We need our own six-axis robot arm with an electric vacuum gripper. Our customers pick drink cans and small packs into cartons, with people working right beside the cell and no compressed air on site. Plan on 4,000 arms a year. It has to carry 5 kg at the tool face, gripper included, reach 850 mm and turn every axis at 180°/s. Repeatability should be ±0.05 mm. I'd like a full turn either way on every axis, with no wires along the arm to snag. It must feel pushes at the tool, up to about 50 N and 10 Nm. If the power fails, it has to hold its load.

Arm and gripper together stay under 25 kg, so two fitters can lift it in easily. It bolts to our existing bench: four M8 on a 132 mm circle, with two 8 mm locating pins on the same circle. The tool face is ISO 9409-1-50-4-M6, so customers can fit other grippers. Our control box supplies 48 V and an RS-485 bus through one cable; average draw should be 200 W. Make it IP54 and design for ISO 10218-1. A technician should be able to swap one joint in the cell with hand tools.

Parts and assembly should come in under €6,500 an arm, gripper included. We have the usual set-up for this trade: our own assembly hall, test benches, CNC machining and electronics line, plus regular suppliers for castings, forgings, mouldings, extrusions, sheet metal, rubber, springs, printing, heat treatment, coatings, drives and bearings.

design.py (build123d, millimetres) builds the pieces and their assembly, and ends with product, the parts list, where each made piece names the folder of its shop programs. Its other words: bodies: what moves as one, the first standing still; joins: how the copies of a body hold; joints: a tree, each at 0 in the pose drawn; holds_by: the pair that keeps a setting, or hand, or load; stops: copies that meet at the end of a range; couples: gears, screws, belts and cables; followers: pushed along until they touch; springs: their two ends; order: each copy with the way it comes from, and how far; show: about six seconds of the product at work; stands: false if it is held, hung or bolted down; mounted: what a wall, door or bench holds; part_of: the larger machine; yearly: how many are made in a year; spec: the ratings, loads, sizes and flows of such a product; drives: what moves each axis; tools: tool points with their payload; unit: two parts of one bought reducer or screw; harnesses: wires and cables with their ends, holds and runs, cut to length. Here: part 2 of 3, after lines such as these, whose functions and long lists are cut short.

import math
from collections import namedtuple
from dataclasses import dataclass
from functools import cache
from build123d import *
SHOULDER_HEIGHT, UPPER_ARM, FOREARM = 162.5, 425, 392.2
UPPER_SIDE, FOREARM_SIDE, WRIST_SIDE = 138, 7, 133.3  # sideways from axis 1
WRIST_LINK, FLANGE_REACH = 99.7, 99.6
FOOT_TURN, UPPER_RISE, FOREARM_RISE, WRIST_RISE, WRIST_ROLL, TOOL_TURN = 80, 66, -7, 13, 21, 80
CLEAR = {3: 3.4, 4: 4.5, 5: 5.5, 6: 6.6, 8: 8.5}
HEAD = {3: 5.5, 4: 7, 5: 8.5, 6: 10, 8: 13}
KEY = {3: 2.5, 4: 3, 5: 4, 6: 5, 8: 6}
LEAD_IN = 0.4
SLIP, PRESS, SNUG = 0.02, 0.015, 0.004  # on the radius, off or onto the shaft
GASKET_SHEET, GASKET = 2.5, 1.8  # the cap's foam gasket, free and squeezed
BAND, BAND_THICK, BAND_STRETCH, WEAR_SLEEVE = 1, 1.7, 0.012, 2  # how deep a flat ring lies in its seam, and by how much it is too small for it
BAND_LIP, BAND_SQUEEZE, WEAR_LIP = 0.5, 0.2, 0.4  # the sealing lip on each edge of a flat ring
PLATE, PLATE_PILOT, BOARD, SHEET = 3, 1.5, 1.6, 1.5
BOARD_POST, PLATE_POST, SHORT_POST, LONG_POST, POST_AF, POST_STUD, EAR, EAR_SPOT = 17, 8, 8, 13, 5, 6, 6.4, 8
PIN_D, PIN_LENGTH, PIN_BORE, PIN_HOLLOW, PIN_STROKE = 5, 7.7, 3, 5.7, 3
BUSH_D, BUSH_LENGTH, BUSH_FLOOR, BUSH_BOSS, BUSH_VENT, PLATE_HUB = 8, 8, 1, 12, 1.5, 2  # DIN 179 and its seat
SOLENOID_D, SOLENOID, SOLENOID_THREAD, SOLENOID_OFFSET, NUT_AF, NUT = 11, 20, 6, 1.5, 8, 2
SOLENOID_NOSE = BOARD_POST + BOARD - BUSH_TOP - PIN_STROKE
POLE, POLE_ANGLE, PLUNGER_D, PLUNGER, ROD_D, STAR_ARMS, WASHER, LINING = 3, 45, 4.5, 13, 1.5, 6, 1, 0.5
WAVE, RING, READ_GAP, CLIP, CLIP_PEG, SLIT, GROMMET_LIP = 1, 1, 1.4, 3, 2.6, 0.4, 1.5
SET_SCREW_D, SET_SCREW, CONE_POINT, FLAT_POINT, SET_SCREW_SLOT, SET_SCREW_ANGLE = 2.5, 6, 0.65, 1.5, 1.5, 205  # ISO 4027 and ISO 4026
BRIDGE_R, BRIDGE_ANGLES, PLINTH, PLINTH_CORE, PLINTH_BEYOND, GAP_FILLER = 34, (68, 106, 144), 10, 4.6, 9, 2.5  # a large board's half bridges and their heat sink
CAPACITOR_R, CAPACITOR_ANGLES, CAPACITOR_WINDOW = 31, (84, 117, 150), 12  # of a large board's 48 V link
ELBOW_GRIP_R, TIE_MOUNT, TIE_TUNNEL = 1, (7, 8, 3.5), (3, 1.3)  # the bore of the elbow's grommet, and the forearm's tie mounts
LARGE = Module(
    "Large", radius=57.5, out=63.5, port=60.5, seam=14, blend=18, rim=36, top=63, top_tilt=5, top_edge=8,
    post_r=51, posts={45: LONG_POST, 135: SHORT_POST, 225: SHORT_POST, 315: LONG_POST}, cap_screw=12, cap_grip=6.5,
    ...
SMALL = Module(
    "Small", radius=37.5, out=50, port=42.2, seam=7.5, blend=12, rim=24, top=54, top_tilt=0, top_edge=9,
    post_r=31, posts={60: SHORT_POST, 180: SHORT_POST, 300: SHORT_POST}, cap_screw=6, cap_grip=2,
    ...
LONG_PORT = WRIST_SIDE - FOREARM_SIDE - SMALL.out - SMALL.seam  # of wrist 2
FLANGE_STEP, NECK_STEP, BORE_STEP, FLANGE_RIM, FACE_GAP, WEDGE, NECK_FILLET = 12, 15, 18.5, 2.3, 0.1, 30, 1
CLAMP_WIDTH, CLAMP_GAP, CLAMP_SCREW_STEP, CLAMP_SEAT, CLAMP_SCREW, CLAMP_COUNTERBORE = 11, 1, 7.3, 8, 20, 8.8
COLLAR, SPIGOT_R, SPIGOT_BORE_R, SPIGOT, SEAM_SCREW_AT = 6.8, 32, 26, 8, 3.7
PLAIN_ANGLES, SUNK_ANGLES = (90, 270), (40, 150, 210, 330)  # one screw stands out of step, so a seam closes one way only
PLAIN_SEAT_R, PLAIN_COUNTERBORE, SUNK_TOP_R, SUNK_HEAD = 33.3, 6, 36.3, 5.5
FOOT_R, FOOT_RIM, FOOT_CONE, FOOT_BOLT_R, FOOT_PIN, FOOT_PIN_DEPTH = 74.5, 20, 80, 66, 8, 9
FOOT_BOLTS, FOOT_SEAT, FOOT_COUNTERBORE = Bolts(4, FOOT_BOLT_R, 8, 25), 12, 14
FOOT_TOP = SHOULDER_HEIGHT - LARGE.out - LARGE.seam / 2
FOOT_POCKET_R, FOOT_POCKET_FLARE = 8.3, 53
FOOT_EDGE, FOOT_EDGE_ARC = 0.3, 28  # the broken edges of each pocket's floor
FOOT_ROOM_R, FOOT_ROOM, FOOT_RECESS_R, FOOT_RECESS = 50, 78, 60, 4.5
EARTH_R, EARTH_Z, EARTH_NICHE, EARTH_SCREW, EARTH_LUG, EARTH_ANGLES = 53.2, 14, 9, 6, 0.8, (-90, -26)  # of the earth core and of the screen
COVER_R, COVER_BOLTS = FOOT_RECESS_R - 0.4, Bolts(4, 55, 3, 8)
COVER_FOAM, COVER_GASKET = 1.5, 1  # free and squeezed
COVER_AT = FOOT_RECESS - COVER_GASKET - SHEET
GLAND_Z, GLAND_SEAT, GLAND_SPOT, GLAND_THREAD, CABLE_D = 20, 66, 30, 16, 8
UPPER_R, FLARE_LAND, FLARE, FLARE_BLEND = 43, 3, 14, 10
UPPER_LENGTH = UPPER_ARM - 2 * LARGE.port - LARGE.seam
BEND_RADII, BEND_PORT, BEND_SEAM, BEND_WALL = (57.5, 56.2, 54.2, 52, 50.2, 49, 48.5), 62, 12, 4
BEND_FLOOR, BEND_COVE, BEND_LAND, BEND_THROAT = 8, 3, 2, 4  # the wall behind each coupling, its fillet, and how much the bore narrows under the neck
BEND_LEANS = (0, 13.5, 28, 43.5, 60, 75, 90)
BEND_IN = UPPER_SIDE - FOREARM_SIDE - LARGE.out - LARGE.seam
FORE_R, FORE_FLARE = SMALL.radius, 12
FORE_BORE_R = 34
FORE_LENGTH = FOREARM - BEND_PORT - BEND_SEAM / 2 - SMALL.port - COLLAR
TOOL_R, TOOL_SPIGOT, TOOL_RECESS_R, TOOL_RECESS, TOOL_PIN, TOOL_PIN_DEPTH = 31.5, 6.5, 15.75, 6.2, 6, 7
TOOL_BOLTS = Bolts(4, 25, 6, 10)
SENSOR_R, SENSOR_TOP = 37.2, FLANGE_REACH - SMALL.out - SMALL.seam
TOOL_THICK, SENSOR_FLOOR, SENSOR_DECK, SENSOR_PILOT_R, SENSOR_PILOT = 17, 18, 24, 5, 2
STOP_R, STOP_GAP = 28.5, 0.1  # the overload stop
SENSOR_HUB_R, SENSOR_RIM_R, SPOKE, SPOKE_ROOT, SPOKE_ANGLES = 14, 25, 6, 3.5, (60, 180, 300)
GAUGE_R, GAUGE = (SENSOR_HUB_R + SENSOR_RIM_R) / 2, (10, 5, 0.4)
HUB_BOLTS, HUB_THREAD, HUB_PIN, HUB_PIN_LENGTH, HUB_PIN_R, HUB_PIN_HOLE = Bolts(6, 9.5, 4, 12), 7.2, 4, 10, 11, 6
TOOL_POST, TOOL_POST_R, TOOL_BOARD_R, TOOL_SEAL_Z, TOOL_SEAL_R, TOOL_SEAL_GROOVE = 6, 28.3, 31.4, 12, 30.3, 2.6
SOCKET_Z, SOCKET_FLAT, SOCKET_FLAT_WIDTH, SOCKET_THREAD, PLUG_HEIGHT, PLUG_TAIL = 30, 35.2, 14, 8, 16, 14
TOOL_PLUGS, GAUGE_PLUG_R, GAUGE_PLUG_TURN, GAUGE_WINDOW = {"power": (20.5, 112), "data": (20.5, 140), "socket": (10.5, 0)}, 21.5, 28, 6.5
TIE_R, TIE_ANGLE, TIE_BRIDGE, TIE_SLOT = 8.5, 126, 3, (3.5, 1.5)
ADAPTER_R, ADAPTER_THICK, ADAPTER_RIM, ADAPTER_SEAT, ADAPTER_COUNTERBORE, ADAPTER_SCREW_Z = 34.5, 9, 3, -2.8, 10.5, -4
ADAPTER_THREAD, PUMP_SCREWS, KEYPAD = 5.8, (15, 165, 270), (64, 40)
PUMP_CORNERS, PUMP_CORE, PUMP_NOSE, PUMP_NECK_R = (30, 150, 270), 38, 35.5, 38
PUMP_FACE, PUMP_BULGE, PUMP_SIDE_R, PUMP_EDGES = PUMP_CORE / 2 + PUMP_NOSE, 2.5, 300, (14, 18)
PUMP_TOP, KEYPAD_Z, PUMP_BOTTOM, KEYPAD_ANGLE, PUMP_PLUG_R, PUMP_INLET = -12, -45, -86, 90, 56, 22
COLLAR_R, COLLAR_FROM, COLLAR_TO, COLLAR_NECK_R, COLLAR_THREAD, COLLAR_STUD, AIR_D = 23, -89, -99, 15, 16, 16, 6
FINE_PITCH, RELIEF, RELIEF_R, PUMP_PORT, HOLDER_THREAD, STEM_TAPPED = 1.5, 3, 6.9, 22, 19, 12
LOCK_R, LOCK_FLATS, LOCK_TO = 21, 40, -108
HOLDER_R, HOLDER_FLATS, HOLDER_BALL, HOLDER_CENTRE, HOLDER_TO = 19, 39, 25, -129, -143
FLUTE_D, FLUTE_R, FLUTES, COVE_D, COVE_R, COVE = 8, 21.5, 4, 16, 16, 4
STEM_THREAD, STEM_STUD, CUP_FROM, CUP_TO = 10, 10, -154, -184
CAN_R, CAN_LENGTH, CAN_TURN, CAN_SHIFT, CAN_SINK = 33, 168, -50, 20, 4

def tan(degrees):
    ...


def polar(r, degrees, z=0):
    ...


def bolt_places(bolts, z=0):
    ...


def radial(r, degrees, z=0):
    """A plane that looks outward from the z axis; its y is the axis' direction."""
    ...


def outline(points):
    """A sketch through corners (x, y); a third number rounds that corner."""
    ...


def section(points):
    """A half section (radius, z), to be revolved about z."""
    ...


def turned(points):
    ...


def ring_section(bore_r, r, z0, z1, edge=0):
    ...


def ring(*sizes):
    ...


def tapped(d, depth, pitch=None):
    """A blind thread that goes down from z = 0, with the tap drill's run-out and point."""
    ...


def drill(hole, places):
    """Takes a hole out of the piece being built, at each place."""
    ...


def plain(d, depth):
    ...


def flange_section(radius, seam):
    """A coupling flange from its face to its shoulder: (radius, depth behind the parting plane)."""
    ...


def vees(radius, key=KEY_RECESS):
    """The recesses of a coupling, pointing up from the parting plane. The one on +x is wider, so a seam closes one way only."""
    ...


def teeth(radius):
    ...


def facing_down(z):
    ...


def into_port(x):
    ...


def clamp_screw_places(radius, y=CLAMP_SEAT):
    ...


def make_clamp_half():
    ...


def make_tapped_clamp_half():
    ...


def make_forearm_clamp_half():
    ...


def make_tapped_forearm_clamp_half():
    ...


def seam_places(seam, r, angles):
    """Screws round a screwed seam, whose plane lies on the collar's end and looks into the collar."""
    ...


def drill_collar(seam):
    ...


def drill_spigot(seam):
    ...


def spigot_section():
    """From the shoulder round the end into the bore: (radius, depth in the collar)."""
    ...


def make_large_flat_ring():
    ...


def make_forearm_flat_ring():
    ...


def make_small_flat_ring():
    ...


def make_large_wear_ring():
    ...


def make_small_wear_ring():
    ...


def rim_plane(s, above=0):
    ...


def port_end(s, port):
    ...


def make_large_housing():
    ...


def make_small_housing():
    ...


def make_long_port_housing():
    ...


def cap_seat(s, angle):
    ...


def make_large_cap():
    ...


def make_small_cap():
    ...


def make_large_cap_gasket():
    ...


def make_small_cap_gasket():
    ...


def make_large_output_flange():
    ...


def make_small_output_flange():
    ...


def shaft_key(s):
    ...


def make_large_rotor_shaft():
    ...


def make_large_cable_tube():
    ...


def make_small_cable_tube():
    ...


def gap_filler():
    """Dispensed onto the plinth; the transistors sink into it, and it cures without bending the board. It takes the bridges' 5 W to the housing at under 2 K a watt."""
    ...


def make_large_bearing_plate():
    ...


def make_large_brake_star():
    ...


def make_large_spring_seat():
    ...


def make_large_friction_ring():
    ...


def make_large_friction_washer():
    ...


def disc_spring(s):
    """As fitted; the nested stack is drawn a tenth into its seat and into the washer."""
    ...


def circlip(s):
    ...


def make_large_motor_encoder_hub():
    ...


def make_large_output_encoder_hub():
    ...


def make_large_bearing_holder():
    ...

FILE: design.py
def joint_board(s):
    with BuildPart() as board:
        with BuildSketch():
            Circle(s.radius - 3.3)
            Circle(s.tube_r + 1, mode=Mode.SUBTRACT)
            with Locations((s.stator_r + 2, 0)):  # the wires come up from the port here
                RectangleRounded(s.radius, s.notch, 2, align=(Align.MIN, Align.CENTER), mode=Mode.SUBTRACT)
            with Locations(s.clip_peg):
                Circle(CLIP_PEG / 2, mode=Mode.SUBTRACT)
            with Locations(polar(*s.solenoid)):
                Circle(SOLENOID_THREAD / 2 + 0.1, mode=Mode.SUBTRACT)
            with Locations(*[polar(s.post_r, a) for a in s.posts]):
                Circle(1.6, mode=Mode.SUBTRACT)
        extrude(amount=BOARD)
    return board.part


def make_large_joint_board():
    return joint_board(LARGE)


def make_small_joint_board():
    return joint_board(SMALL)


def cable_plate(s):
    """It carries the bearing holder, and leaves plugs, solenoid and capacitors free. It centres itself on the bearing before it is screwed down."""
    hole_r = s.tube_bearing.r + SHEET
    with BuildPart() as plate:
        with BuildSketch() as flat:
            if s is LARGE:
                Rectangle(80, 80)
                with Locations((12, 0)):
                    Rectangle(40, 60, align=(Align.MIN, Align.CENTER), mode=Mode.SUBTRACT)
            else:
                with PolarLocations(s.radius / 2, len(s.posts), min(s.posts)):
                    Rectangle(s.radius, 10)
            Circle(hole_r + 3.5)
            Circle(s.post_r + EAR / 2, mode=Mode.INTERSECT)
            fillet([v for v in flat.vertices() if abs(v.Y) > 0.1], 2)
            Circle(hole_r, mode=Mode.SUBTRACT)
            with Locations(*[polar(s.post_r, a) for a in s.posts]):
                Circle(CLEAR[3] / 2, mode=Mode.SUBTRACT)
            with Locations(polar(*s.solenoid)):
                Circle(SOLENOID_D / 2 + 1, mode=Mode.SUBTRACT)
            if s is LARGE:
                with Locations(*[polar(CAPACITOR_R, a) for a in CAPACITOR_ANGLES]):
                    Circle(CAPACITOR_WINDOW / 2, mode=Mode.SUBTRACT)
        extrude(amount=SHEET)
    return plate.part


def make_large_cable_plate():
    return cable_plate(LARGE)


def make_small_cable_plate():
    return cable_plate(SMALL)


# ---------------------------------------------------------------- bought: strain wave gear, motor, bearings, seals
def roller_section(s, play=0):
    z, reach = s.cam + s.roller + 1, s.roller + play
    return [(s.race_r - reach, z), (s.race_r, z - reach), (s.race_r + reach, z), (s.race_r, z + reach)]


def gear_seal_section(s):
    return ring_section(s.race_r - 0.65, s.race_r + 2.2, s.gear_front, s.gear_front + s.seal[1])


def gear_outer_ring(s):
    with BuildPart() as outer:
        revolve(section(ring_section(s.race_r + 0.3, s.gear_r - SLIP, s.gear_front, s.ledge - 2)))
        revolve(section(roller_section(s)), mode=Mode.SUBTRACT)
        revolve(section(gear_seal_section(s)), mode=Mode.SUBTRACT)
        drill(plain(CLEAR[s.gear_bolts.d], s.gear_length), bolt_places(s.gear_bolts, s.ledge))
    return outer.part


def flexspline(s):
    """Hat shaped, and bolted to the housing by its brim."""
    r, brim = s.gear_r - SLIP, s.ledge - 2
    with BuildPart() as hat:
        revolve(section([
            (s.spline_r - 0.5, s.cam), (s.spline_r, s.cam), (s.spline_r, brim), (r, brim), (r, s.ledge - LEAD_IN), (r - LEAD_IN, s.ledge),
            (s.race_r, s.ledge), (s.race_r, brim + 0.5), (s.spline_r - 0.5, brim + 0.5)]))
        drill(plain(CLEAR[s.gear_bolts.d], 2), bolt_places(s.gear_bolts, s.ledge))
    return hat.part


def flange_thread(s):
    return s.flange_bolts.length - s.floor + 1.5


def gear_output_ring(s):
    """Toothed ring, inner race and the front bearing's seat in one."""
    r, end = s.race_r - 0.3, s.ledge - 4
    with BuildPart() as output:
        revolve(section([(s.bearing.r, s.gear_face), (r, s.gear_face), (r, end), (s.spline_r + 0.1, end), (s.spline_r + 0.1, s.cam - 1), (s.bearing.r, s.cam - 1)]))
        revolve(section(roller_section(s, 0.05)), mode=Mode.SUBTRACT)
        drill(plain(s.flange_bolts.d, flange_thread(s)), bolt_places(s.flange_bolts, s.gear_face + flange_thread(s)))
    return output.part


def wave_generator(s):
    """Keyed to the shaft, and shut in between the shaft's shoulder and the front bearing."""
    r, top, nose_r = s.spline_r - 0.55, s.cam + 3 * s.roller, s.bearing.split_r - 0.1
    with BuildPart() as cam:
        revolve(section([(s.cam_r, s.cam - 1), (nose_r, s.cam - 1), (nose_r, s.cam), (r, s.cam), (r, top), (s.cam_r + 4, top), (s.cam_r + 4, s.cam_end), (s.cam_r, s.cam_end)]))
        with Locations((0, 0, s.cam_end)):
            Box(s.cam_r - s.key.depth + s.key.width + 0.2, s.key.width, s.gear_length, align=(Align.MIN, Align.CENTER, Align.MAX), mode=Mode.SUBTRACT)
    return cam.part


def stator(s):
    r, inner, outer, low, high = s.stator_r - SLIP, s.air_r + 1, s.stator_r - 1.8, s.stack_from - s.winding, s.stack_to + s.winding
    return turned([
        (s.air_r, s.stack_from), (inner, s.stack_from), (inner, low, 2), (outer, low, 2), (outer, s.stack_from), (r, s.stack_from),
        (r, s.stack_to), (outer, s.stack_to), (outer, high, 1), (inner, high, 2), (inner, s.stack_to), (s.air_r, s.stack_to)])


def rotor(s):
    return ring(s.rotor_r, s.air_r - 0.5, s.stack_from - 0.5, s.stack_to + 0.5)


def ball_track(bearing, play=0):
    """The row of balls, as one ring on the inner race."""
    r, z, reach = bearing.split_r, bearing.width / 2, bearing.width / 7 + play
    return section([(r, z - reach), (r + reach, z), (r, z + reach)])


def bearing_inner(bearing):
    with BuildPart() as inner:
        revolve(section(ring_section(bearing.bore_r, bearing.split_r, 0, bearing.width)))
        revolve(ball_track(bearing))
    return inner.part


def bearing_outer(bearing):
    with BuildPart() as outer:
        revolve(section(ring_section(bearing.split_r + 0.05, bearing.r, 0, bearing.width, 0.3)))
        revolve(ball_track(bearing, 0.02), mode=Mode.SUBTRACT)
    return outer.part


def shaft_seal(s, shaft_r):
    height, width = s.seal
    r = shaft_r + height
    return turned([(shaft_r + 0.4, 0), (r, 0), (r, width), (r - 1, width), (r - 1, 1), (shaft_r + 1.2, 1), (shaft_r + 1, width - 0.6), (shaft_r, width - 0.6), (shaft_r, 1)])


def wave_spring(bore_r, r, height=WAVE, strip=0.4, turns=1):
    """Three waves a turn, crest to crest, drawn a tenth into the faces that they press."""
    squeeze = 0.1
    rise = (height + 2 * squeeze - strip / 2) / turns
    with BuildPart() as washer:
        for turn in range(turns):
            for start in (0, 120, 240):
                for angle in range(start, start + 121, 20):
                    z = strip / 4 - squeeze + rise * (turn + 0.5) + (rise / 2 - strip / 4) * math.cos(math.radians(3 * angle + 180 * turn))
                    with BuildSketch(Plane(polar((bore_r + r) / 2, angle, z), polar(1, angle), polar(1, angle - 90))):
                        Rectangle(r - bore_r - turn % 2 * squeeze, strip)
                loft()
    return washer.part


def clutch_wave_spring(s):
    return wave_spring(s.springs.bore / 2, s.springs.d / 2, s.springs.fitted, s.springs.thick, turns=3)


def guide_bush():
    """DIN 179: its bore is F7 and its outside n6."""
    return ring(PIN_D / 2 + 0.01, BUSH_D / 2 + 0.009, -BUSH_LENGTH, 0, 0.2)


def pole_face(r):
    """A point of the cone on which plunger and pole meet; the cone keeps their air gap short over the whole stroke."""
    return r, POLE + (r - ROD_D / 2) / tan(POLE_ANGLE / 2)


def solenoid():
    """A push type: the coil draws the plunger down into the pole, and its rod out through the threaded nose."""
    rod_r, nose_r, rear = ROD_D / 2 + 0.05, SOLENOID_THREAD / 2, POLE + PLUNGER + PIN_STROKE
    return turned([
        (rod_r, -SOLENOID_NOSE), (nose_r - LEAD_IN, -SOLENOID_NOSE), (nose_r, LEAD_IN - SOLENOID_NOSE), (nose_r, 0), (SOLENOID_D / 2, 0), (SOLENOID_D / 2, SOLENOID - 3),
        (nose_r, SOLENOID - 3), (nose_r, SOLENOID), (0, SOLENOID), (0, rear), (PLUNGER_D / 2, rear), pole_face(PLUNGER_D / 2), pole_face(rod_r)])


def plunger():
    """Drawn seated on the pole."""
    r, tip = PLUNGER_D / 2 - 0.03, -SOLENOID_NOSE - PIN_STROKE
    return turned([(0, tip), (ROD_D / 2, tip), pole_face(ROD_D / 2), pole_face(r), (r, POLE + PLUNGER), (0, POLE + PLUNGER)])


def solenoid_nut():
    with BuildPart() as nut:
        with BuildSketch():
            RegularPolygon(NUT_AF / 2, 6, major_radius=False)
            Circle(SOLENOID_THREAD / 2, mode=Mode.SUBTRACT)
        extrude(amount=NUT)
    return nut.part


def grommet(s, bore_r):
    """Split, so that it goes round the wires after their plugs have passed its hole. Its bore is a little under their bundle."""
    (_, groove_r, r), top = s.grommet, SHEET + GROMMET_LIP
    with BuildPart() as rubber:
        revolve(section([(bore_r, -GROMMET_LIP), (r, -GROMMET_LIP, 1), (r, 0), (groove_r, 0), (groove_r, SHEET), (r, SHEET), (r, top, 1), (bore_r, top)]), revolution_arc=359)
    return rubber.part


def wire_clip(s):
    """A springy hook that the wires snap into from the side, on a split peg that snaps into the board."""
    peg_r = CLIP_PEG / 2
    with BuildPart() as clip:
        with BuildSketch():
            SlotArc(Edge.make_line(s.clip_eye, s.clip_peg), 2 * s.grommet[0] + 1.6)
            with Locations(s.clip_eye):
                Circle(s.grommet[0], mode=Mode.SUBTRACT)
                Rectangle(SLIT, 2 * s.grommet[0], align=(Align.CENTER, Align.MAX), mode=Mode.SUBTRACT)
                with Locations((0, -s.grommet[0] - 1.2)):
                    RegularPolygon(1.1, 4, mode=Mode.SUBTRACT)
        extrude(amount=CLIP)
        with Locations(s.clip_peg):
            add(turned([(0, 0), (peg_r, 0), (peg_r, -BOARD), (peg_r + 0.3, -BOARD), (peg_r - 0.3, -BOARD - 1.6), (0, -BOARD - 1.6)]))
            Box(0.9, 2 * peg_r + 0.8, 2 * CLIP + 1, mode=Mode.SUBTRACT)
    return clip.part


def tie_mount():
    """A saddle whose foot is bonded into a bore along z; the tie goes through its tunnel and round the wires."""
    (length, width, height), (slot, clear) = TIE_MOUNT, TIE_TUNNEL
    with BuildPart() as mount:
        with Locations((SPIGOT_BORE_R - height, 0)):
            Box(height, width, length, align=(Align.MIN, Align.CENTER, Align.CENTER))
            with Locations((0, width / 2), (0, -width / 2)):
                Box(2 + 2 * clear, width - TIE_BRIDGE, length, mode=Mode.SUBTRACT)
            with Locations((1, 0)):
                Box(clear, width, slot, align=(Align.MIN, Align.CENTER, Align.CENTER), mode=Mode.SUBTRACT)
        Cylinder(SPIGOT_BORE_R, length, rotation=(0, 0, 180), mode=Mode.INTERSECT)
    return mount.part


# ================================================================ foot
EARTH_SEATS = [Rot(0, 0, angle) * Pos(EARTH_R, 0, EARTH_Z) * Rot(180, 0, 0) for angle in EARTH_ANGLES]


def foot_sections():
    """The outside from the floor to the coupling, and the inside from the floor up."""
    outside = [(FOOT_R - 1, 0), (FOOT_R, 1), (FOOT_R, FOOT_RIM), (LARGE.radius, FOOT_CONE), (LARGE.radius, FOOT_TOP - LARGE.seam / 2)]
    inside = [(FOOT_RECESS_R, 0), (FOOT_RECESS_R, FOOT_RECESS), (FOOT_ROOM_R, FOOT_RECESS), (FOOT_ROOM_R, FOOT_ROOM, 5), (LARGE.radius - BORE_STEP, FOOT_ROOM), (LARGE.radius - BORE_STEP, FOOT_TOP - FACE_GAP)]
    return outside, inside


def foot_pocket():
    """A flared notch round a bolt on +x."""
    apex, mouth = FOOT_BOLT_R - FOOT_POCKET_R / math.sin(math.radians(FOOT_POCKET_FLARE)), FOOT_R + 12
    half = (mouth - apex) * tan(FOOT_POCKET_FLARE)
    return [(mouth, half), (apex, 0, FOOT_POCKET_R), (mouth, -half)]


def make_foot():
    outside, inside = foot_sections()
    coupling = [(r, FOOT_TOP - w, *blend) for r, w, *blend in flange_section(LARGE.radius, LARGE.seam)]
    with BuildPart() as foot:
        revolve(section(outside + coupling[::-1] + inside[::-1]))
        add(facing_down(FOOT_TOP) * vees(LARGE.radius), mode=Mode.SUBTRACT)
        pocket = outline(foot_pocket())
        with BuildSketch(Plane.XY.offset(FOOT_RIM)):
            with PolarLocations(0, 4, 45):
                add(pocket)
        extrude(amount=FOOT_CONE, mode=Mode.SUBTRACT)
        drill(plain(CLEAR[8], FOOT_RIM), bolt_places(FOOT_BOLTS, FOOT_RIM))
        r = FOOT_COUNTERBORE / 2
        drill(turned([(0, FOOT_SEAT), (r, FOOT_SEAT), (r, FOOT_RIM - FOOT_EDGE), (r + FOOT_EDGE, FOOT_RIM), (0, FOOT_RIM)]), bolt_places(FOOT_BOLTS))
        edge = section([(FOOT_R - FOOT_EDGE, FOOT_RIM), (FOOT_R + 1, FOOT_RIM - FOOT_EDGE - 1), (FOOT_R + 1, FOOT_RIM)])
        for angle in range(45, 360, 90):
            revolve(Rot(0, 0, angle - FOOT_EDGE_ARC / 2) * edge, revolution_arc=FOOT_EDGE_ARC, mode=Mode.SUBTRACT)
        with BuildSketch():  # a hole and a slot for the locating pins
            with Locations((0, FOOT_BOLT_R)):
                Circle(FOOT_PIN / 2)
            with Locations((0, -FOOT_BOLT_R)):
                SlotCenterToCenter(2, FOOT_PIN, rotation=90)
        extrude(amount=FOOT_PIN_DEPTH, mode=Mode.SUBTRACT)
        drill(tapped(3, COVER_BOLTS.length), [Pos(p) * Rot(180, 0, 0) for p in bolt_places(COVER_BOLTS, FOOT_RECESS)])
        drill(plain(EARTH_NICHE, EARTH_Z), [seat.position for seat in EARTH_SEATS])
        drill(tapped(4, EARTH_SCREW + 1), EARTH_SEATS)
        drill(plain(GLAND_SPOT, FOOT_R + 1 - GLAND_SEAT), [radial(FOOT_R + 1, 0, GLAND_Z)])
        drill(plain(GLAND_THREAD, GLAND_SEAT - FOOT_ROOM_R + 2), [radial(GLAND_SEAT, 0, GLAND_Z)])
    return foot.part


def cover_outline():
    with BuildSketch() as disc:
        Circle(COVER_R)
        with Locations(*bolt_places(COVER_BOLTS)):
            Circle(CLEAR[3] / 2, mode=Mode.SUBTRACT)
    return disc.sketch


def make_foot_cover():
    with BuildPart() as cover:
        extrude(cover_outline(), SHEET)
    return cover.part


def make_foot_gasket():
    with BuildPart() as gasket:
        extrude(cover_outline(), COVER_FOAM)
        Hole(FOOT_ROOM_R)
    return gasket.part


def gland():
    with BuildPart() as body:
        revolve(section([(0, -8), (GLAND_THREAD / 2, -8), (GLAND_THREAD / 2, 0), (7.6, 0), (7.6, 5.5), (10.6, 5.5), (10.6, 19), (7.6, 25), (0, 25)]))
        with BuildSketch():
            RegularPolygon(9.5, 6, major_radius=False)
        extrude(amount=3.5)
        Hole(CABLE_D / 2)
    return body.part


# ================================================================ tubes and elbow
def flare_section(radius, seam, tube_r, length):
    shoulder = seam / 2
    return [(radius, shoulder), (radius, shoulder + FLARE_LAND, 2), (tube_r, shoulder + FLARE_LAND + length, FLARE_BLEND)]


def make_upper_tube():
    end = [(LARGE.radius - BORE_STEP, FACE_GAP), *flange_section(LARGE.radius, LARGE.seam), *flare_section(LARGE.radius, LARGE.seam, UPPER_R, FLARE)]
    with BuildPart() as tube:
        revolve(section(end + [(r, UPPER_LENGTH - z, *blend) for r, z, *blend in end[::-1]]))
        add(facing_down(0) * teeth(LARGE.radius))
        add(Plane.XY.offset(UPPER_LENGTH) * teeth(LARGE.radius))
    return tube.part


def forearm_bore():
    """From the elbow to the wrist: the wall is relieved between the two thick ends."""
    neck_r = BEND_RADII[-1] - BORE_STEP
    return [(neck_r, FACE_GAP), (neck_r, 14), (FORE_BORE_R, 14), (FORE_BORE_R, FORE_LENGTH - 6), (SPIGOT_BORE_R, FORE_LENGTH - 6)]


def make_forearm_tube():
    radius = BEND_RADII[-1]
    outside = [*flange_section(radius, BEND_SEAM), *flare_section(radius, BEND_SEAM, FORE_R, FORE_FLARE), (FORE_R, FORE_LENGTH)]
    with BuildPart() as tube:
        revolve(section(outside + [(r, FORE_LENGTH + w) for r, w in spigot_section()] + forearm_bore()[::-1]))
        add(facing_down(0) * teeth(radius))
        drill_spigot(Plane.XY.offset(FORE_LENGTH))
    return tube.part


@cache
def bend_body(wall):
    """A quarter bend through round sections that fan out from the inner corner."""
    with BuildPart() as bend:
        for k, (radius, lean) in enumerate(zip(BEND_RADII, BEND_LEANS)):
            along, across = polar(1, 90 * k / (len(BEND_RADII) - 1)), polar(1, lean)
            with BuildSketch(Plane((BEND_PORT * (1 - along.X), 0, BEND_IN * (along.Y - 1)), (across.X, 0, -across.Y), (across.Y, 0, across.X))):
                Circle(radius - wall)
        loft()
    return bend.part


def bend_ends():
    """Plane, radius and seam of the counterpart's two couplings."""
    return [(Plane.XY.offset(-BEND_IN - LARGE.seam / 2), BEND_RADII[0], LARGE.seam), (into_port(BEND_PORT + BEND_SEAM / 2), BEND_RADII[-1], BEND_SEAM)]


def bend_bore(radius, seam):
    """Through a coupling from its face. It narrows to thicken the neck, and opens again with a chamfer for the wires."""
    mouth_r, floor = radius - BORE_STEP, seam / 2 + BEND_FLOOR
    throat_r = mouth_r - BEND_THROAT
    return [(mouth_r, 0), (mouth_r, BEND_LAND), (throat_r, BEND_LAND + BEND_THROAT), (throat_r, floor - 1), (throat_r + 2, floor + 1)]


def bend_room(stock=0, prints=0):
    """The cored inside, with the bores through both necks."""
    with BuildPart() as room:
        add(bend_body(BEND_WALL))
        for plane, radius, seam in bend_ends():
            split(bisect_by=plane.offset(seam / 2 + BEND_FLOOR))
        fillet(room.faces().filter_by(GeomType.PLANE).edges(), BEND_COVE)
        for plane, radius, seam in bend_ends():
            (mouth_r, _), land, throat, (throat_r, edge), end = bend_bore(radius, seam)
            cored = [(r - stock, z) for r, z in ((mouth_r, -prints), land, throat, (throat_r, edge - stock))]
            add(plane * turned([(0, -prints), *cored, end, (0, end[1])]))
    return room.part


def make_elbow_counterpart():
    with BuildPart() as bend:
        add(bend_body(0))
        for plane, radius, seam in bend_ends():
            shoulder_r = radius - FLANGE_STEP
            add(plane * turned([(0, FACE_GAP), *flange_section(radius, seam), (shoulder_r, seam / 2), (shoulder_r, seam), (0, seam)]))
            add(plane * vees(radius), mode=Mode.SUBTRACT)
        add(bend_room(), mode=Mode.SUBTRACT)
    return bend.part


# ================================================================ tool flange with force-torque sensor
SENSOR_SEAM = facing_down(SENSOR_TOP + COLLAR)


def sensor_sections():
    """Outside from the tool's end, the upper bore downward, and the lower bore from the hub outward."""
    end = SENSOR_TOP + COLLAR
    outside = [(SENSOR_R - 1.5, TOOL_SPIGOT), (SENSOR_R, TOOL_SPIGOT + 1.5), (SENSOR_R, SENSOR_TOP), (SMALL.radius - BAND, SENSOR_TOP), (SMALL.radius - BAND, end)]
    upper = [(SPIGOT_R + LEAD_IN, end), (SPIGOT_R, end - LEAD_IN), (SPIGOT_R, SENSOR_DECK), (SENSOR_PILOT_R, SENSOR_DECK)]
    lower = [(SENSOR_PILOT_R, SENSOR_FLOOR), (SPIGOT_R, SENSOR_FLOOR), (SPIGOT_R, TOOL_SPIGOT + 1), (SPIGOT_R + LEAD_IN, TOOL_SPIGOT)]
    return outside, upper, lower


def sensor_windows():
    """Three windows leave three spokes, which bend under the tool's load."""
    with BuildSketch() as windows:
        Circle(SENSOR_RIM_R)
        Circle(SENSOR_HUB_R, mode=Mode.SUBTRACT)
        with PolarLocations(SENSOR_RIM_R, len(SPOKE_ANGLES), SPOKE_ANGLES[0]):
            Rectangle(SENSOR_RIM_R + SPOKE, SPOKE, mode=Mode.SUBTRACT)
        fillet([v for v in windows.vertices() if abs(v.Y) > 0.1], SPOKE_ROOT)
    return windows.sketch


def make_sensor_body():
    with BuildPart() as body:
        revolve(section(sum(sensor_sections(), [])))
        extrude(Plane.XY.offset(SENSOR_FLOOR) * sensor_windows(), SENSOR_DECK - SENSOR_FLOOR, dir=(0, 0, 1), mode=Mode.SUBTRACT)
        drill(plain(CLEAR[4], SENSOR_DECK - SENSOR_FLOOR), bolt_places(HUB_BOLTS, SENSOR_DECK))
        drill(plain(HUB_PIN, SENSOR_DECK - SENSOR_FLOOR), [(-HUB_PIN_R, 0, SENSOR_DECK)])
        drill(plain(3, SENSOR_DECK - SENSOR_FLOOR), [polar(TOOL_POST_R, a, SENSOR_DECK) for a in SPOKE_ANGLES])
        with BuildSketch(radial(SOCKET_FLAT, 0, SOCKET_Z)):
            Rectangle(SENSOR_R, SOCKET_FLAT_WIDTH)
        extrude(amount=3, mode=Mode.SUBTRACT)
        drill(plain(SOCKET_THREAD, 5), [radial(SOCKET_FLAT, 0, SOCKET_Z)])
        drill_collar(SENSOR_SEAM)
    return body.part


def tool_flange_section():
    """The land on its back meets the sensor's rim at 28 Nm, nearly three times the measuring range, and takes a knock off the spokes."""
    r, pilot_r, pilot, land = TOOL_R - 0.01, SENSOR_PILOT_R - SLIP, SENSOR_FLOOR + SENSOR_PILOT, SENSOR_FLOOR - STOP_GAP
    return [
        (0, TOOL_RECESS), (TOOL_RECESS_R, TOOL_RECESS), (TOOL_RECESS_R, 0.5), (TOOL_RECESS_R + 0.5, 0), (r - 0.8, 0), (r, 0.8), (r, land - LEAD_IN), (r - LEAD_IN, land), (STOP_R, land),
        (STOP_R, TOOL_THICK), (SENSOR_HUB_R, TOOL_THICK), (SENSOR_HUB_R, SENSOR_FLOOR), (pilot_r, SENSOR_FLOOR), (pilot_r, pilot - LEAD_IN), (pilot_r - LEAD_IN, pilot), (0, pilot)]


def make_tool_flange():
    with BuildPart() as flange:
        revolve(section(tool_flange_section()))
        revolve(section(ring_section(TOOL_SEAL_R, TOOL_R, TOOL_SEAL_Z - TOOL_SEAL_GROOVE / 2, TOOL_SEAL_Z + TOOL_SEAL_GROOVE / 2)), mode=Mode.SUBTRACT)
        drill(tapped(6, TOOL_BOLTS.length - 1), [Pos(p) * Rot(180, 0, 0) for p in bolt_places(TOOL_BOLTS)])
        drill(plain(TOOL_PIN, TOOL_PIN_DEPTH), [(TOOL_BOLTS.r, 0, TOOL_PIN_DEPTH)])
        drill(tapped(4, HUB_THREAD), bolt_places(HUB_BOLTS, SENSOR_FLOOR))
        drill(plain(HUB_PIN - 2 * PRESS, HUB_PIN_HOLE), [(-HUB_PIN_R, 0, SENSOR_FLOOR)])
    return flange.part


def make_tool_board():
    with BuildPart() as board:
        with BuildSketch():
            Circle(TOOL_BOARD_R)
            with Locations((16, 0)):  # room behind the socket
                RectangleRounded(TOOL_BOARD_R, 14, 2, align=(Align.MIN, Align.CENTER), mode=Mode.SUBTRACT)
            with Locations(*[polar(TOOL_POST_R, a) for a in SPOKE_ANGLES]):
                Circle(1.6, mode=Mode.SUBTRACT)
            with Locations(*[polar(GAUGE_R, a) for a in SPOKE_ANGLES]):  # the gauges' leads come up here
                Circle(GAUGE_WINDOW / 2, mode=Mode.SUBTRACT)
            with Locations(*[Rot(0, 0, TIE_ANGLE) * Pos(TIE_R, side * (TIE_BRIDGE + TIE_SLOT[1]) / 2) for side in (1, -1)]):  # a bridge for the tie that takes the wires' twist
                SlotOverall(*TIE_SLOT, mode=Mode.SUBTRACT)
        extrude(amount=BOARD)
    return board.part


def strain_gauge():
    """It spans a spoke. One full bridge lies 3.5 either side of the middle, at the roots, where the spoke bends most; the other lies in the middle at 45 degrees, for the shear."""
    with BuildPart() as foil:
        Box(*GAUGE, align=(Align.CENTER, Align.CENTER, Align.MIN))
    return foil.part


def tool_seal():
    with BuildPart() as seal:
        Torus(TOOL_SEAL_R + 0.7, 1)
    return seal.part


def tool_socket():
    """M8, eight pins, IEC 61076-2-104."""
    return turned([(0, -5), (SOCKET_THREAD / 2, -5), (SOCKET_THREAD / 2, 0), (5, 0), (5, 1.5), (SOCKET_THREAD / 2, 1.5), (SOCKET_THREAD / 2, 7), (0, 7)])


def tool_plug():
    """An angled M8 plug, whose cable leaves toward -x."""
    with BuildPart() as plug:
        revolve(section([(0, 9), (3.5, 9), (3.5, 20, 2), (0, 20)]))
        with BuildSketch(Plane.YZ):
            with Locations((0, PLUG_HEIGHT)):
                Circle(3)
        extrude(amount=-PLUG_TAIL)
    return plug.part


def tool_plug_nut():
    return turned([(SOCKET_THREAD / 2, 2), (5.2, 2, 0.6), (5.2, 9, 0.6), (0, 9), (0, 7), (SOCKET_THREAD / 2, 7)])


# ================================================================ vacuum gripper
def adapter_section():
    r = ADAPTER_R - 0.05
    return [(0, -ADAPTER_THICK), (r - 0.8, -ADAPTER_THICK), (r, 0.8 - ADAPTER_THICK), (r, ADAPTER_RIM), (TOOL_R + LEAD_IN, ADAPTER_RIM), (TOOL_R + SLIP, ADAPTER_RIM - LEAD_IN), (TOOL_R + SLIP, 0), (0, 0)]


def make_adapter_plate():
    with BuildPart() as plate:
        revolve(section(adapter_section()))
        drill(plain(CLEAR[6], ADAPTER_THICK), bolt_places(TOOL_BOLTS))
        drill(plain(ADAPTER_COUNTERBORE, ADAPTER_THICK), bolt_places(TOOL_BOLTS, ADAPTER_SEAT))
        drill(plain(TOOL_PIN - 2 * PRESS, ADAPTER_THICK), [(TOOL_BOLTS.r, 0, 0)])
        drill(tapped(3, ADAPTER_THREAD), [radial(ADAPTER_R, a, ADAPTER_SCREW_Z) for a in PUMP_SCREWS])
    return plate.part


def pump_plan(z):
    """A triangle with round noses."""
    return Plane.XY.offset(z) * outline([(*tuple(polar(2 * PUMP_FACE, a))[:2], PUMP_NOSE) for a in PUMP_CORNERS])


def bumper_room(angle):
    half = [(48, 12), (59.5, 29), (61.5, 45), (90, 45)]
    with BuildPart() as room:
        extrude(Rot(0, 0, angle) * outline(half + [(x, -y) for x, y in half[::-1]]), -PUMP_BOTTOM + 1, dir=(0, 0, -1))
    return room.part


def keypad_plane(depth=0):
    return radial(PUMP_FACE - depth, KEYPAD_ANGLE, KEYPAD_Z)


def pump_body():
    """A rounded shell with bulging sides; the flat on each side ends in an arch above and below."""
    with BuildPart() as body:
        with BuildSketch(Plane.XY.offset(PUMP_BOTTOM)) as plan:
            Circle(2 * PUMP_FACE)
            for angle in PUMP_CORNERS:
                with Locations(polar(PUMP_SIDE_R - PUMP_FACE - PUMP_BULGE, angle)):
                    Circle(PUMP_SIDE_R, mode=Mode.INTERSECT)
            fillet(plan.vertices(), PUMP_NOSE)
        extrude(amount=-ADAPTER_THICK - PUMP_BOTTOM - 0.5)
        for end, radius in zip((-1, 0), PUMP_EDGES):
            fillet(body.edges().group_by(Axis.Z)[end], radius)
        extrude(pump_plan(PUMP_BOTTOM), -PUMP_BOTTOM, dir=(0, 0, 1), mode=Mode.INTERSECT)
        for angle in PUMP_CORNERS:
            add(bumper_room(angle), mode=Mode.SUBTRACT)
        revolve(section([(0, PUMP_TOP), (PUMP_NECK_R + 6, PUMP_TOP), (PUMP_NECK_R, -ADAPTER_THICK, 2), (PUMP_NECK_R, TOOL_SPIGOT - 0.5, 1), (0, TOOL_SPIGOT - 0.5)]))
        drill(plain(2 * ADAPTER_R, TOOL_SPIGOT + ADAPTER_THICK), [(0, 0, TOOL_SPIGOT)])
        drill(turned([(0, -5), (1.7, -5), (1.7, 1.7 - SUNK_HEAD / 2), (SUNK_HEAD / 2 + 1, 1), (0, 1)]), [radial(PUMP_NECK_R - 0.2, a, ADAPTER_SCREW_Z) for a in PUMP_SCREWS])
        drill(plain(COLLAR_THREAD, PUMP_PORT), [(0, 0, PUMP_BOTTOM + PUMP_PORT)])
        with BuildSketch(keypad_plane()):
            RectangleRounded(KEYPAD[0] + 0.6, KEYPAD[1] + 0.6, 2)
        extrude(amount=-1, mode=Mode.SUBTRACT)
        with BuildSketch(keypad_plane(1)):  # menu, up and down keys
            with Locations((-22, -8)):
                Circle(4)
            with Locations(Pos(23, 0) * Rot(0, 0, 90), Pos(23, -9) * Rot(0, 0, -90)):
                RegularPolygon(4.5, 3)
        extrude(amount=0.8)
    return body.part

def pump_bumper():
    with BuildPart() as bumper:
        extrude(pump_plan(PUMP_TOP), PUMP_TOP - PUMP_BOTTOM - 2, dir=(0, 0, -1))
        fillet(bumper.edges().group_by(Axis.Z)[-1], 11)
        fillet(bumper.edges().group_by(Axis.Z)[0], 16)
        add(bumper_room(PUMP_CORNERS[0]), mode=Mode.INTERSECT)
    return bumper.part


def pump_display():
    with BuildPart() as panel:
        with BuildSketch(keypad_plane(1)):
            RectangleRounded(28, 31, 1)
        extrude(amount=0.8)
        with BuildSketch(keypad_plane()):
            with Locations((0, 7)):
                Rectangle(21, 8)
            with Locations((-9, -10), (3, -10)):  # two lamps
                Circle(1.2)
        extrude(amount=-0.5, mode=Mode.SUBTRACT)
    return panel.part


def pump_plug():
    return turned([(0, 0), (6, 0), (6, 5), (4.5, 6), (4.5, 16), (3.5, PUMP_INLET), (0, PUMP_INLET)])


def collar_section():
    stud_r, top, bottom = COLLAR_THREAD / 2, PUMP_BOTTOM + RELIEF + COLLAR_STUD, LOCK_TO - COLLAR_STUD
    return [
        (AIR_D / 2, bottom), (stud_r - 1, bottom), (stud_r, bottom + 1), (stud_r, COLLAR_TO), (COLLAR_R - 0.5, COLLAR_TO), (COLLAR_R, COLLAR_TO + 0.5), (COLLAR_R, COLLAR_FROM - 0.5),
        (COLLAR_R - 0.5, COLLAR_FROM), (COLLAR_NECK_R, COLLAR_FROM), (COLLAR_NECK_R, PUMP_BOTTOM), (stud_r, PUMP_BOTTOM), (stud_r, top - 1), (stud_r - 1, top), (AIR_D / 2, top)]


def make_gripper_collar():
    with BuildPart() as collar:
        revolve(section(collar_section()))
        for z in (COLLAR_TO - RELIEF, PUMP_BOTTOM):
            revolve(section(ring_section(RELIEF_R, COLLAR_THREAD / 2, z, z + RELIEF)), mode=Mode.SUBTRACT)
    return collar.part


def make_lock_ring():
    with BuildPart() as nut:
        revolve(section(ring_section(COLLAR_THREAD / 2, LOCK_R, LOCK_TO, COLLAR_TO)))
        with Locations((0, 0, LOCK_TO)):
            Box(LOCK_FLATS, LOCK_FLATS, 2 * LOCK_R, mode=Mode.INTERSECT)
    return nut.part


def make_cup_holder():
    with BuildPart() as holder:
        with Locations((0, 0, HOLDER_CENTRE)):
            Sphere(HOLDER_BALL)
            Box(HOLDER_FLATS, HOLDER_FLATS, HOLDER_FLATS, rotation=(0, 0, 45), mode=Mode.INTERSECT)
        revolve(section(ring_section(0, HOLDER_R, HOLDER_CENTRE, LOCK_TO)))
        split(bisect_by=Plane.XY.offset(HOLDER_TO))
        with BuildSketch(Plane.XY.offset(HOLDER_CENTRE)):
            with PolarLocations(FLUTE_R + FLUTE_D / 2, FLUTES):
                SlotCenterToCenter(FLUTE_D, FLUTE_D)
        extrude(amount=LOCK_TO - HOLDER_CENTRE, mode=Mode.SUBTRACT)
        with Locations(*[radial(COVE_R, k * 360 / FLUTES, HOLDER_TO + COVE - COVE_D / 2) for k in range(FLUTES)]):  # an arch under each flute
            Cylinder(COVE_D / 2, HOLDER_BALL, align=(Align.CENTER, Align.CENTER, Align.MIN), mode=Mode.SUBTRACT)
            Sphere(COVE_D / 2, mode=Mode.SUBTRACT)
        drill(tapped(COLLAR_THREAD, HOLDER_THREAD, FINE_PITCH), [(0, 0, LOCK_TO)])
        drill(plain(STEM_THREAD, STEM_TAPPED + 2), [facing_down(HOLDER_TO)])
    return holder.part


def cup_stem():
    with BuildPart() as stem:
        revolve(section([(2, HOLDER_TO + STEM_STUD), (STEM_THREAD / 2, HOLDER_TO + STEM_STUD), (STEM_THREAD / 2, CUP_FROM), (4, CUP_FROM), (4, CUP_FROM - 7), (2, CUP_FROM - 7)]))
        with BuildSketch(Plane.XY.offset(CUP_FROM)):
            RegularPolygon(6.5, 6, major_radius=False)
            Circle(2, mode=Mode.SUBTRACT)
        extrude(amount=HOLDER_TO - CUP_FROM)
    return stem.part


CAN_PLACE = Rot(0, 0, CAN_TURN) * Pos(CAN_SHIFT, 0, CUP_TO + CAN_SINK - CAN_R) * Rot(0, -90, 0)


def suction_cup():
    """One and a half bellows; the lip lies round the can."""
    fold, waist = CUP_FROM - 18, CUP_FROM - 23
    with BuildPart() as cup:
        revolve(section([
            (4, CUP_FROM), (9, CUP_FROM, 1), (10, CUP_FROM - 6), (23, fold, 1.2), (13, waist), (18.5, CUP_TO), (16, CUP_TO), (10, waist + 0.5), (18.5, fold + 0.5), (8, CUP_FROM - 8), (4, CUP_FROM - 8)]))
        add(CAN_PLACE * can(), mode=Mode.SUBTRACT)
    return cup.part


def can():
    half = CAN_LENGTH / 2
    return turned([(0, 8 - half), (21, 3 - half), (23, -half), (26, -half), (CAN_R, 8 - half, 4), (CAN_R, half - 16, 8), (26.5, half - 4), (27, half), (25, half), (24.5, half - 4), (0, half - 4)])


# ================================================================ fasteners
def screw(d, length, head, key, top):
    with BuildPart() as bolt:
        revolve(section([(0, -length), (0.38 * d, -length), (d / 2, 0.12 * d - length), *head, (0, top)]))
        with BuildSketch(Plane.XY.offset(top)):
            RegularPolygon(key / 2, 6, major_radius=False)
        extrude(amount=-key / 2, mode=Mode.SUBTRACT)
    return bolt.part


@cache
def cap_screw(d, length):
    return screw(d, length, [(d / 2, 0), (HEAD[d] / 2, 0), (HEAD[d] / 2, 0.9 * d), (0.45 * HEAD[d], d)], KEY[d], d)


@cache
def button_screw(length, d=3):
    return screw(d, length, [(d / 2, 0), (0.95 * d, 0), (0.95 * d, 0.1 * d), (0.68 * d, 0.55 * d, 0.3 * d)], KEY[d] - 0.5, 0.55 * d)


@cache
def sunk_screw(length):
    return screw(3, length, [(1.5, 1.5 - SUNK_HEAD / 2), (SUNK_HEAD / 2, 0)], 2, 0)


def set_screw(point_d):
    r = SET_SCREW_D / 2
    with BuildPart() as grub:
        revolve(section([(0, -SET_SCREW), (point_d / 2, -SET_SCREW), (r, r - point_d / 2 - SET_SCREW), (r, 0), (0, 0)]))
        with BuildSketch():
            RegularPolygon(0.65, 6, major_radius=False)
        extrude(amount=-2, mode=Mode.SUBTRACT)
    return grub.part


def standoff_thread(length):
    return min(length - 2, 7)


@cache
def standoff(length, stud=POST_STUD):
    with BuildPart() as post:
        with BuildSketch():
            RegularPolygon(POST_AF / 2, 6, major_radius=False)
        extrude(amount=length)
        add(plain(3, stud))
        drill(plain(3, standoff_thread(length)), [(0, 0, length)])
    return post.part


def dowel(d, length):
    return turned([(0, 0), (0.4 * d, 0), (d / 2, d / 10), (d / 2, length - d / 10), (0.4 * d, length), (0, length)])


# ================================================================ where everything stands
def frame(origin, x, z):
    return Location(Plane(origin, x, z))


def rising(degrees):
    """A direction in the arm's plane, so far above the way it reaches."""
    return Vector(-math.cos(math.radians(degrees)), 0, math.sin(math.radians(degrees)))


def point(place, *at):
    return (place * Pos(*at)).position


def way(place, *direction):
    return point(place, *(direction or (0, 0, 1))) - place.position


UP, SIDE, FLIP = Vector(0, 0, 1), Vector(0, 1, 0), Rot(180, 0, 0)
UPPER_WAY, FOREARM_WAY, WRIST_WAY = rising(UPPER_RISE), rising(FOREARM_RISE), rising(WRIST_RISE)
BENCH_AT = UP * (FOOT_BOLTS.length - FOOT_SEAT)  # the face that the foot stands on; its bolts end at z = 0, inside the bench
BASE_AT = BENCH_AT + UP * SHOULDER_HEIGHT
SHOULDER_AT = BASE_AT + SIDE * UPPER_SIDE
ELBOW_AT = SHOULDER_AT + UPPER_WAY * UPPER_ARM
BEND_AT = ELBOW_AT + SIDE * (FOREARM_SIDE - UPPER_SIDE)
WRIST_1_AT = BEND_AT + FOREARM_WAY * FOREARM
WRIST_2_AT = WRIST_1_AT + SIDE * (WRIST_SIDE - FOREARM_SIDE)
WRIST_3_AT = WRIST_2_AT + WRIST_WAY * WRIST_LINK

AXES = ["base", "shoulder", "elbow", "wrist 1", "wrist 2", "wrist 3"]
SIZES = [LARGE] * 3 + [SMALL] * 3
JOINTS = [
    frame(BASE_AT, SIDE, UP), frame(SHOULDER_AT, UPPER_WAY, SIDE), frame(ELBOW_AT, -UPPER_WAY, SIDE),
    frame(WRIST_1_AT, -FOREARM_WAY, -SIDE), frame(WRIST_2_AT, -SIDE, -WRIST_WAY), frame(WRIST_3_AT, -WRIST_WAY, rising(WRIST_RISE + 90)) * Rot(WRIST_ROLL, 0, 0)]
FOOT = Pos(BENCH_AT) * Rot(0, 0, FOOT_TURN)
BEND = frame(BEND_AT, FOREARM_WAY, -SIDE)
UPPER_TUBE = frame(SHOULDER_AT + UPPER_WAY * port_end(LARGE, LARGE.port), SIDE, UPPER_WAY)
FOREARM_TUBE = frame(BEND_AT + FOREARM_WAY * (BEND_PORT + BEND_SEAM / 2), -SIDE, FOREARM_WAY)
TOOL = JOINTS[5] * Pos(0, 0, -FLANGE_REACH) * Rot(0, 0, TOOL_TURN)
GLAND = FOOT * Location(radial(GLAND_SEAT, 0, GLAND_Z))
SOCKET = TOOL * Location(radial(SOCKET_FLAT, 0, SOCKET_Z))
PUMP_PLUG = TOOL * Pos(polar(PUMP_PLUG_R, PUMP_CORNERS[1], PUMP_TOP))

PORTS = [joint * Location(into_port(port_end(s, LONG_PORT if k == 4 else s.port))) for k, (joint, s) in enumerate(zip(JOINTS, SIZES))]
CLAMPED = [FOOT * Location(facing_down(FOOT_TOP)), *PORTS[:3], *[BEND * Location(plane) for plane, _, _ in bend_ends()]]
CLAMP_RADII = [LARGE.radius] * 5 + [BEND_RADII[-1]]
SCREWED = [*PORTS[3:], TOOL * Location(SENSOR_SEAM)]
TIE_MOUNTS = [CLAMPED[5] * Pos(0, 0, BEND_LAND + BEND_THROAT + TIE_MOUNT[0] / 2), FOREARM_TUBE * Pos(0, 0, FORE_LENGTH)]
OUTPUTS = [frame(joint.position, way(seam, 1, 0, 0), way(joint)) for joint, seam in zip(JOINTS, [CLAMPED[0], CLAMPED[1], CLAMPED[4], *SCREWED[1:]])]


def in_joints(size, piece, *spots, frames=JOINTS):
    """A piece in each joint of one size: where it is drawn, or at each of the spots."""
    return [place * spot * piece for place, s in zip(frames, SIZES) if s is size for spot in spots or [Pos()]]


def bolt_ring(size, bolts, z, frames):
    return in_joints(size, cap_screw(bolts.d, bolts.length), *[Pos(p) * FLIP for p in bolt_places(bolts, z)], frames=frames)


def at_height(z):
    return Pos(0, 0, z)


def set_screw_place(s):
    """Its cone bears on both edges of the tube's slot."""
    edges = math.sqrt((s.tube_r - SLIP / 2) ** 2 - (SET_SCREW_SLOT / 2) ** 2)
    return Location(radial(edges - (SET_SCREW_SLOT - CONE_POINT) / 2 + SET_SCREW, SET_SCREW_ANGLE, s.set_screw))


def spring_places(s):
    return [at_height(s.spring_seat + n * s.springs.thick) for n in range(s.springs.count)]


def beside_star(s, gap):
    """Below and above a brake's star, looking away from it."""
    return at_height(s.star - gap) * FLIP, at_height(s.star + SHEET + gap)


def gasket_place(s):
    return Location(rim_plane(s, GASKET).offset(-GASKET_SHEET))


def band_place(k):
    """The flat ring of a turning seam lies midway between the wear ring and the next link."""
    return OUTPUTS[k] * at_height(-SIZES[k].out - (SIZES[k].seam + WEAR_LIP) / 2)


def at_brakes(piece, height):
    return [joint * Pos(polar(s.brake_r, s.brake_angle, height(s))) * piece for joint, s in zip(JOINTS, SIZES)]


def at_solenoids(piece, above_board):
    return [joint * Pos(polar(*s.solenoid, s.board + above_board)) * piece for joint, s in zip(JOINTS, SIZES)]


def at_posts(piece, height, which=lambda s, angle: True):
    return [joint * Rot(0, 0, a) * Pos(s.post_r, 0, height(s, a)) * Rot(0, 0, 30) * piece for joint, s in zip(JOINTS, SIZES) for a in s.posts if which(s, a)]


def at_each(places, piece):
    return [place * piece for place in places]


if __name__ == "__main__":
    assembly = Compound(children=[
        FOOT * make_foot(),  # Foot-1
        *[FOOT * Pos(p) * cap_screw(FOOT_BOLTS.d, FOOT_BOLTS.length) for p in bolt_places(FOOT_BOLTS, FOOT_SEAT)],  # Foot bolt
        FOOT * at_height(COVER_AT + SHEET) * make_foot_gasket(),  # Foot gasket-1
        FOOT * at_height(COVER_AT) * make_foot_cover(),  # Foot cover-1
        *[FOOT * Pos(p) * FLIP * button_screw(COVER_BOLTS.length) for p in bolt_places(COVER_BOLTS, COVER_AT)],  # Cover screw
        *[FOOT * seat * at_height(EARTH_LUG) * cap_screw(4, EARTH_SCREW) for seat in EARTH_SEATS],  # Earth screw
        GLAND * gland(),  # Cable gland-1
        UPPER_TUBE * make_upper_tube(),  # Upper tube-1
        BEND * make_elbow_counterpart(),  # Elbow counterpart-1
        FOREARM_TUBE * make_forearm_tube(),  # Forearm tube-1
        *at_each(TIE_MOUNTS, tie_mount()),  # Tie mount
        *at_each(CLAMPED[:5], make_clamp_half()),  # Clamp half
        *at_each([seam * Rot(0, 0, 180) for seam in CLAMPED[:5]], make_tapped_clamp_half()),  # Tapped clamp half
        CLAMPED[5] * make_forearm_clamp_half(),  # Forearm clamp half-1
        CLAMPED[5] * Rot(0, 0, 180) * make_tapped_forearm_clamp_half(),  # Tapped forearm clamp half-1
        *[seam * place * cap_screw(5, CLAMP_SCREW) for seam, radius in zip(CLAMPED, CLAMP_RADII) for place in clamp_screw_places(radius)],  # Clamp screw
        *[place * cap_screw(3, 6) for seam in SCREWED for place in seam_places(seam, PLAIN_SEAT_R, PLAIN_ANGLES)],  # Wrist screw
        *[place * sunk_screw(10) for seam in SCREWED for place in seam_places(seam, SUNK_TOP_R, SUNK_ANGLES)],  # Countersunk wrist screw
        *at_each([band_place(0), band_place(1), *CLAMPED[2:4], band_place(2)], make_large_flat_ring()),  # Large flat ring
        CLAMPED[5] * make_forearm_flat_ring(),  # Forearm flat ring-1
        *at_each([SCREWED[0] * at_height(COLLAR / 2), *map(band_place, (3, 4, 5))], make_small_flat_ring()),  # Small flat ring

        *in_joints(LARGE, make_large_housing()),  # Large housing
        *in_joints(LARGE, make_large_cap()),  # Large cap
        *in_joints(LARGE, make_large_cap_gasket(), gasket_place(LARGE)),  # Large cap gasket
        *at_posts(button_screw(LARGE.cap_screw), cap_seat, lambda s, a: s is LARGE),  # Large cap screw
        *in_joints(LARGE, make_large_wear_ring()),  # Large wear ring
        *in_joints(LARGE, gear_outer_ring(LARGE)),  # Large gear outer ring
        *in_joints(LARGE, turned(roller_section(LARGE))),  # Large gear rollers
        *in_joints(LARGE, turned(gear_seal_section(LARGE))),  # Large gear seal
        *in_joints(LARGE, flexspline(LARGE)),  # Large flexspline
        *in_joints(LARGE, wave_generator(LARGE)),  # Large wave generator
        *in_joints(LARGE, gear_output_ring(LARGE), frames=OUTPUTS),  # Large gear output ring
        *bolt_ring(LARGE, LARGE.gear_bolts, LARGE.gear_front, JOINTS),  # Large gear screw
        *in_joints(LARGE, make_large_output_flange(), frames=OUTPUTS),  # Large output flange
        *bolt_ring(LARGE, LARGE.flange_bolts, LARGE.gear_face - LARGE.floor, OUTPUTS),  # Large flange screw
        *in_joints(LARGE, make_large_cable_tube(), Rot(0, 0, SET_SCREW_ANGLE)),  # Large cable tube
        *in_joints(LARGE, shaft_seal(LARGE, LARGE.journal_r), at_height(LARGE.front_bearing - WAVE - LARGE.seal[1])),  # Large bore seal
        *in_joints(LARGE, shaft_seal(LARGE, LARGE.land_r), at_height(LARGE.ledge + LARGE.seal[1]) * FLIP),  # Large shaft seal
        *in_joints(LARGE, wave_spring(LARGE.bearing.r - 2, LARGE.bearing.r - 0.1), at_height(LARGE.front_bearing - WAVE)),  # Large preload washer
        *in_joints(LARGE, bearing_inner(LARGE.bearing), at_height(LARGE.front_bearing), at_height(LARGE.rear_bearing)),  # Large bearing inner ring
        *in_joints(LARGE, bearing_outer(LARGE.bearing), at_height(LARGE.front_bearing), at_height(LARGE.rear_bearing)),  # Large bearing outer ring
        *in_joints(LARGE, stator(LARGE)),  # Large stator
        *in_joints(LARGE, rotor(LARGE)),  # Large rotor
        *in_joints(LARGE, make_large_rotor_shaft()),  # Large rotor shaft
        *in_joints(LARGE, shaft_key(LARGE)),  # Large shaft key
        *in_joints(LARGE, make_large_bearing_plate()),  # Large bearing plate
        *in_joints(LARGE, gap_filler(), at_height(LARGE.board - GAP_FILLER)),  # Gap filler
        *in_joints(LARGE, make_large_spring_seat()),  # Large spring seat
        *in_joints(LARGE, disc_spring(LARGE), *spring_places(LARGE)),  # Large disc spring
        *in_joints(LARGE, make_large_friction_washer(), *beside_star(LARGE, LINING)),  # Large friction washer
        *in_joints(LARGE, make_large_friction_ring(), *beside_star(LARGE, 0)),  # Large friction ring
        *in_joints(LARGE, make_large_brake_star(), at_height(LARGE.star)),  # Large brake star
        *in_joints(LARGE, circlip(LARGE), at_height(LARGE.circlip_at)),  # Large circlip
        *in_joints(LARGE, make_large_motor_encoder_hub(), at_height(LARGE.motor_hub)),  # Large motor encoder hub
        *in_joints(LARGE, make_large_output_encoder_hub(), Rot(0, 0, SET_SCREW_ANGLE)),  # Large output encoder hub
        *in_joints(LARGE, bearing_inner(LARGE.tube_bearing), at_height(LARGE.top_bearing)),  # Large hub bearing inner ring
        *in_joints(LARGE, bearing_outer(LARGE.tube_bearing), at_height(LARGE.top_bearing)),  # Large hub bearing outer ring
        *in_joints(LARGE, make_large_bearing_holder()),  # Large bearing holder
        *in_joints(LARGE, ring(LARGE.encoder.bore_r, LARGE.encoder.r, 0, RING), at_height(LARGE.motor_ring), at_height(LARGE.output_ring)),  # Large encoder ring
        *in_joints(LARGE, make_large_joint_board(), at_height(LARGE.board)),  # Large joint board
        *in_joints(LARGE, make_large_cable_plate(), at_height(LARGE.cable_plate)),  # Large cable plate
        *in_joints(LARGE, grommet(LARGE, LARGE.grommet[0]), at_height(LARGE.roof), frames=JOINTS[:2]),  # Large grommet
        JOINTS[2] * at_height(LARGE.roof) * grommet(LARGE, ELBOW_GRIP_R),  # Elbow grommet-1
        *in_joints(LARGE, wire_clip(LARGE), at_height(LARGE.board + BOARD)),  # Large wire clip

        *at_each([JOINTS[3], JOINTS[5]], make_small_housing()),  # Small housing
        JOINTS[4] * make_long_port_housing(),  # Long port housing-1
        *in_joints(SMALL, make_small_cap()),  # Small cap
        *in_joints(SMALL, make_small_cap_gasket(), gasket_place(SMALL)),  # Small cap gasket
        *at_posts(button_screw(SMALL.cap_screw), cap_seat, lambda s, a: s is SMALL),  # Small cap screw
        *in_joints(SMALL, make_small_wear_ring()),  # Small wear ring
        *in_joints(SMALL, gear_outer_ring(SMALL)),  # Small gear outer ring
        *in_joints(SMALL, turned(roller_section(SMALL))),  # Small gear rollers
        *in_joints(SMALL, turned(gear_seal_section(SMALL))),  # Small gear seal
        *in_joints(SMALL, flexspline(SMALL)),  # Small flexspline
        *in_joints(SMALL, wave_generator(SMALL)),  # Small wave generator
        *in_joints(SMALL, gear_output_ring(SMALL), frames=OUTPUTS),  # Small gear output ring
        *bolt_ring(SMALL, SMALL.gear_bolts, SMALL.gear_front, JOINTS),  # Small gear screw
        *in_joints(SMALL, make_small_output_flange(), frames=OUTPUTS),  # Small output flange
        *bolt_ring(SMALL, SMALL.flange_bolts, SMALL.gear_face - SMALL.floor, OUTPUTS),  # Small flange screw
        *in_joints(SMALL, make_small_cable_tube(), Rot(0, 0, SET_SCREW_ANGLE)),  # Small cable tube
        *in_joints(SMALL, shaft_seal(SMALL, SMALL.journal_r), at_height(SMALL.front_bearing - WAVE - SMALL.seal[1])),  # Small bore seal
        *in_joints(SMALL, shaft_seal(SMALL, SMALL.land_r), at_height(SMALL.ledge + SMALL.seal[1]) * FLIP),  # Small shaft seal
        *in_joints(SMALL, wave_spring(SMALL.bearing.r - 2, SMALL.bearing.r - 0.1), at_height(SMALL.front_bearing - WAVE)),  # Small preload washer
        *in_joints(SMALL, bearing_inner(SMALL.bearing), at_height(SMALL.front_bearing), at_height(SMALL.rear_bearing)),  # Small bearing inner ring
        *in_joints(SMALL, bearing_outer(SMALL.bearing), at_height(SMALL.front_bearing), at_height(SMALL.rear_bearing)),  # Small bearing outer ring
        *in_joints(SMALL, stator(SMALL)),  # Small stator
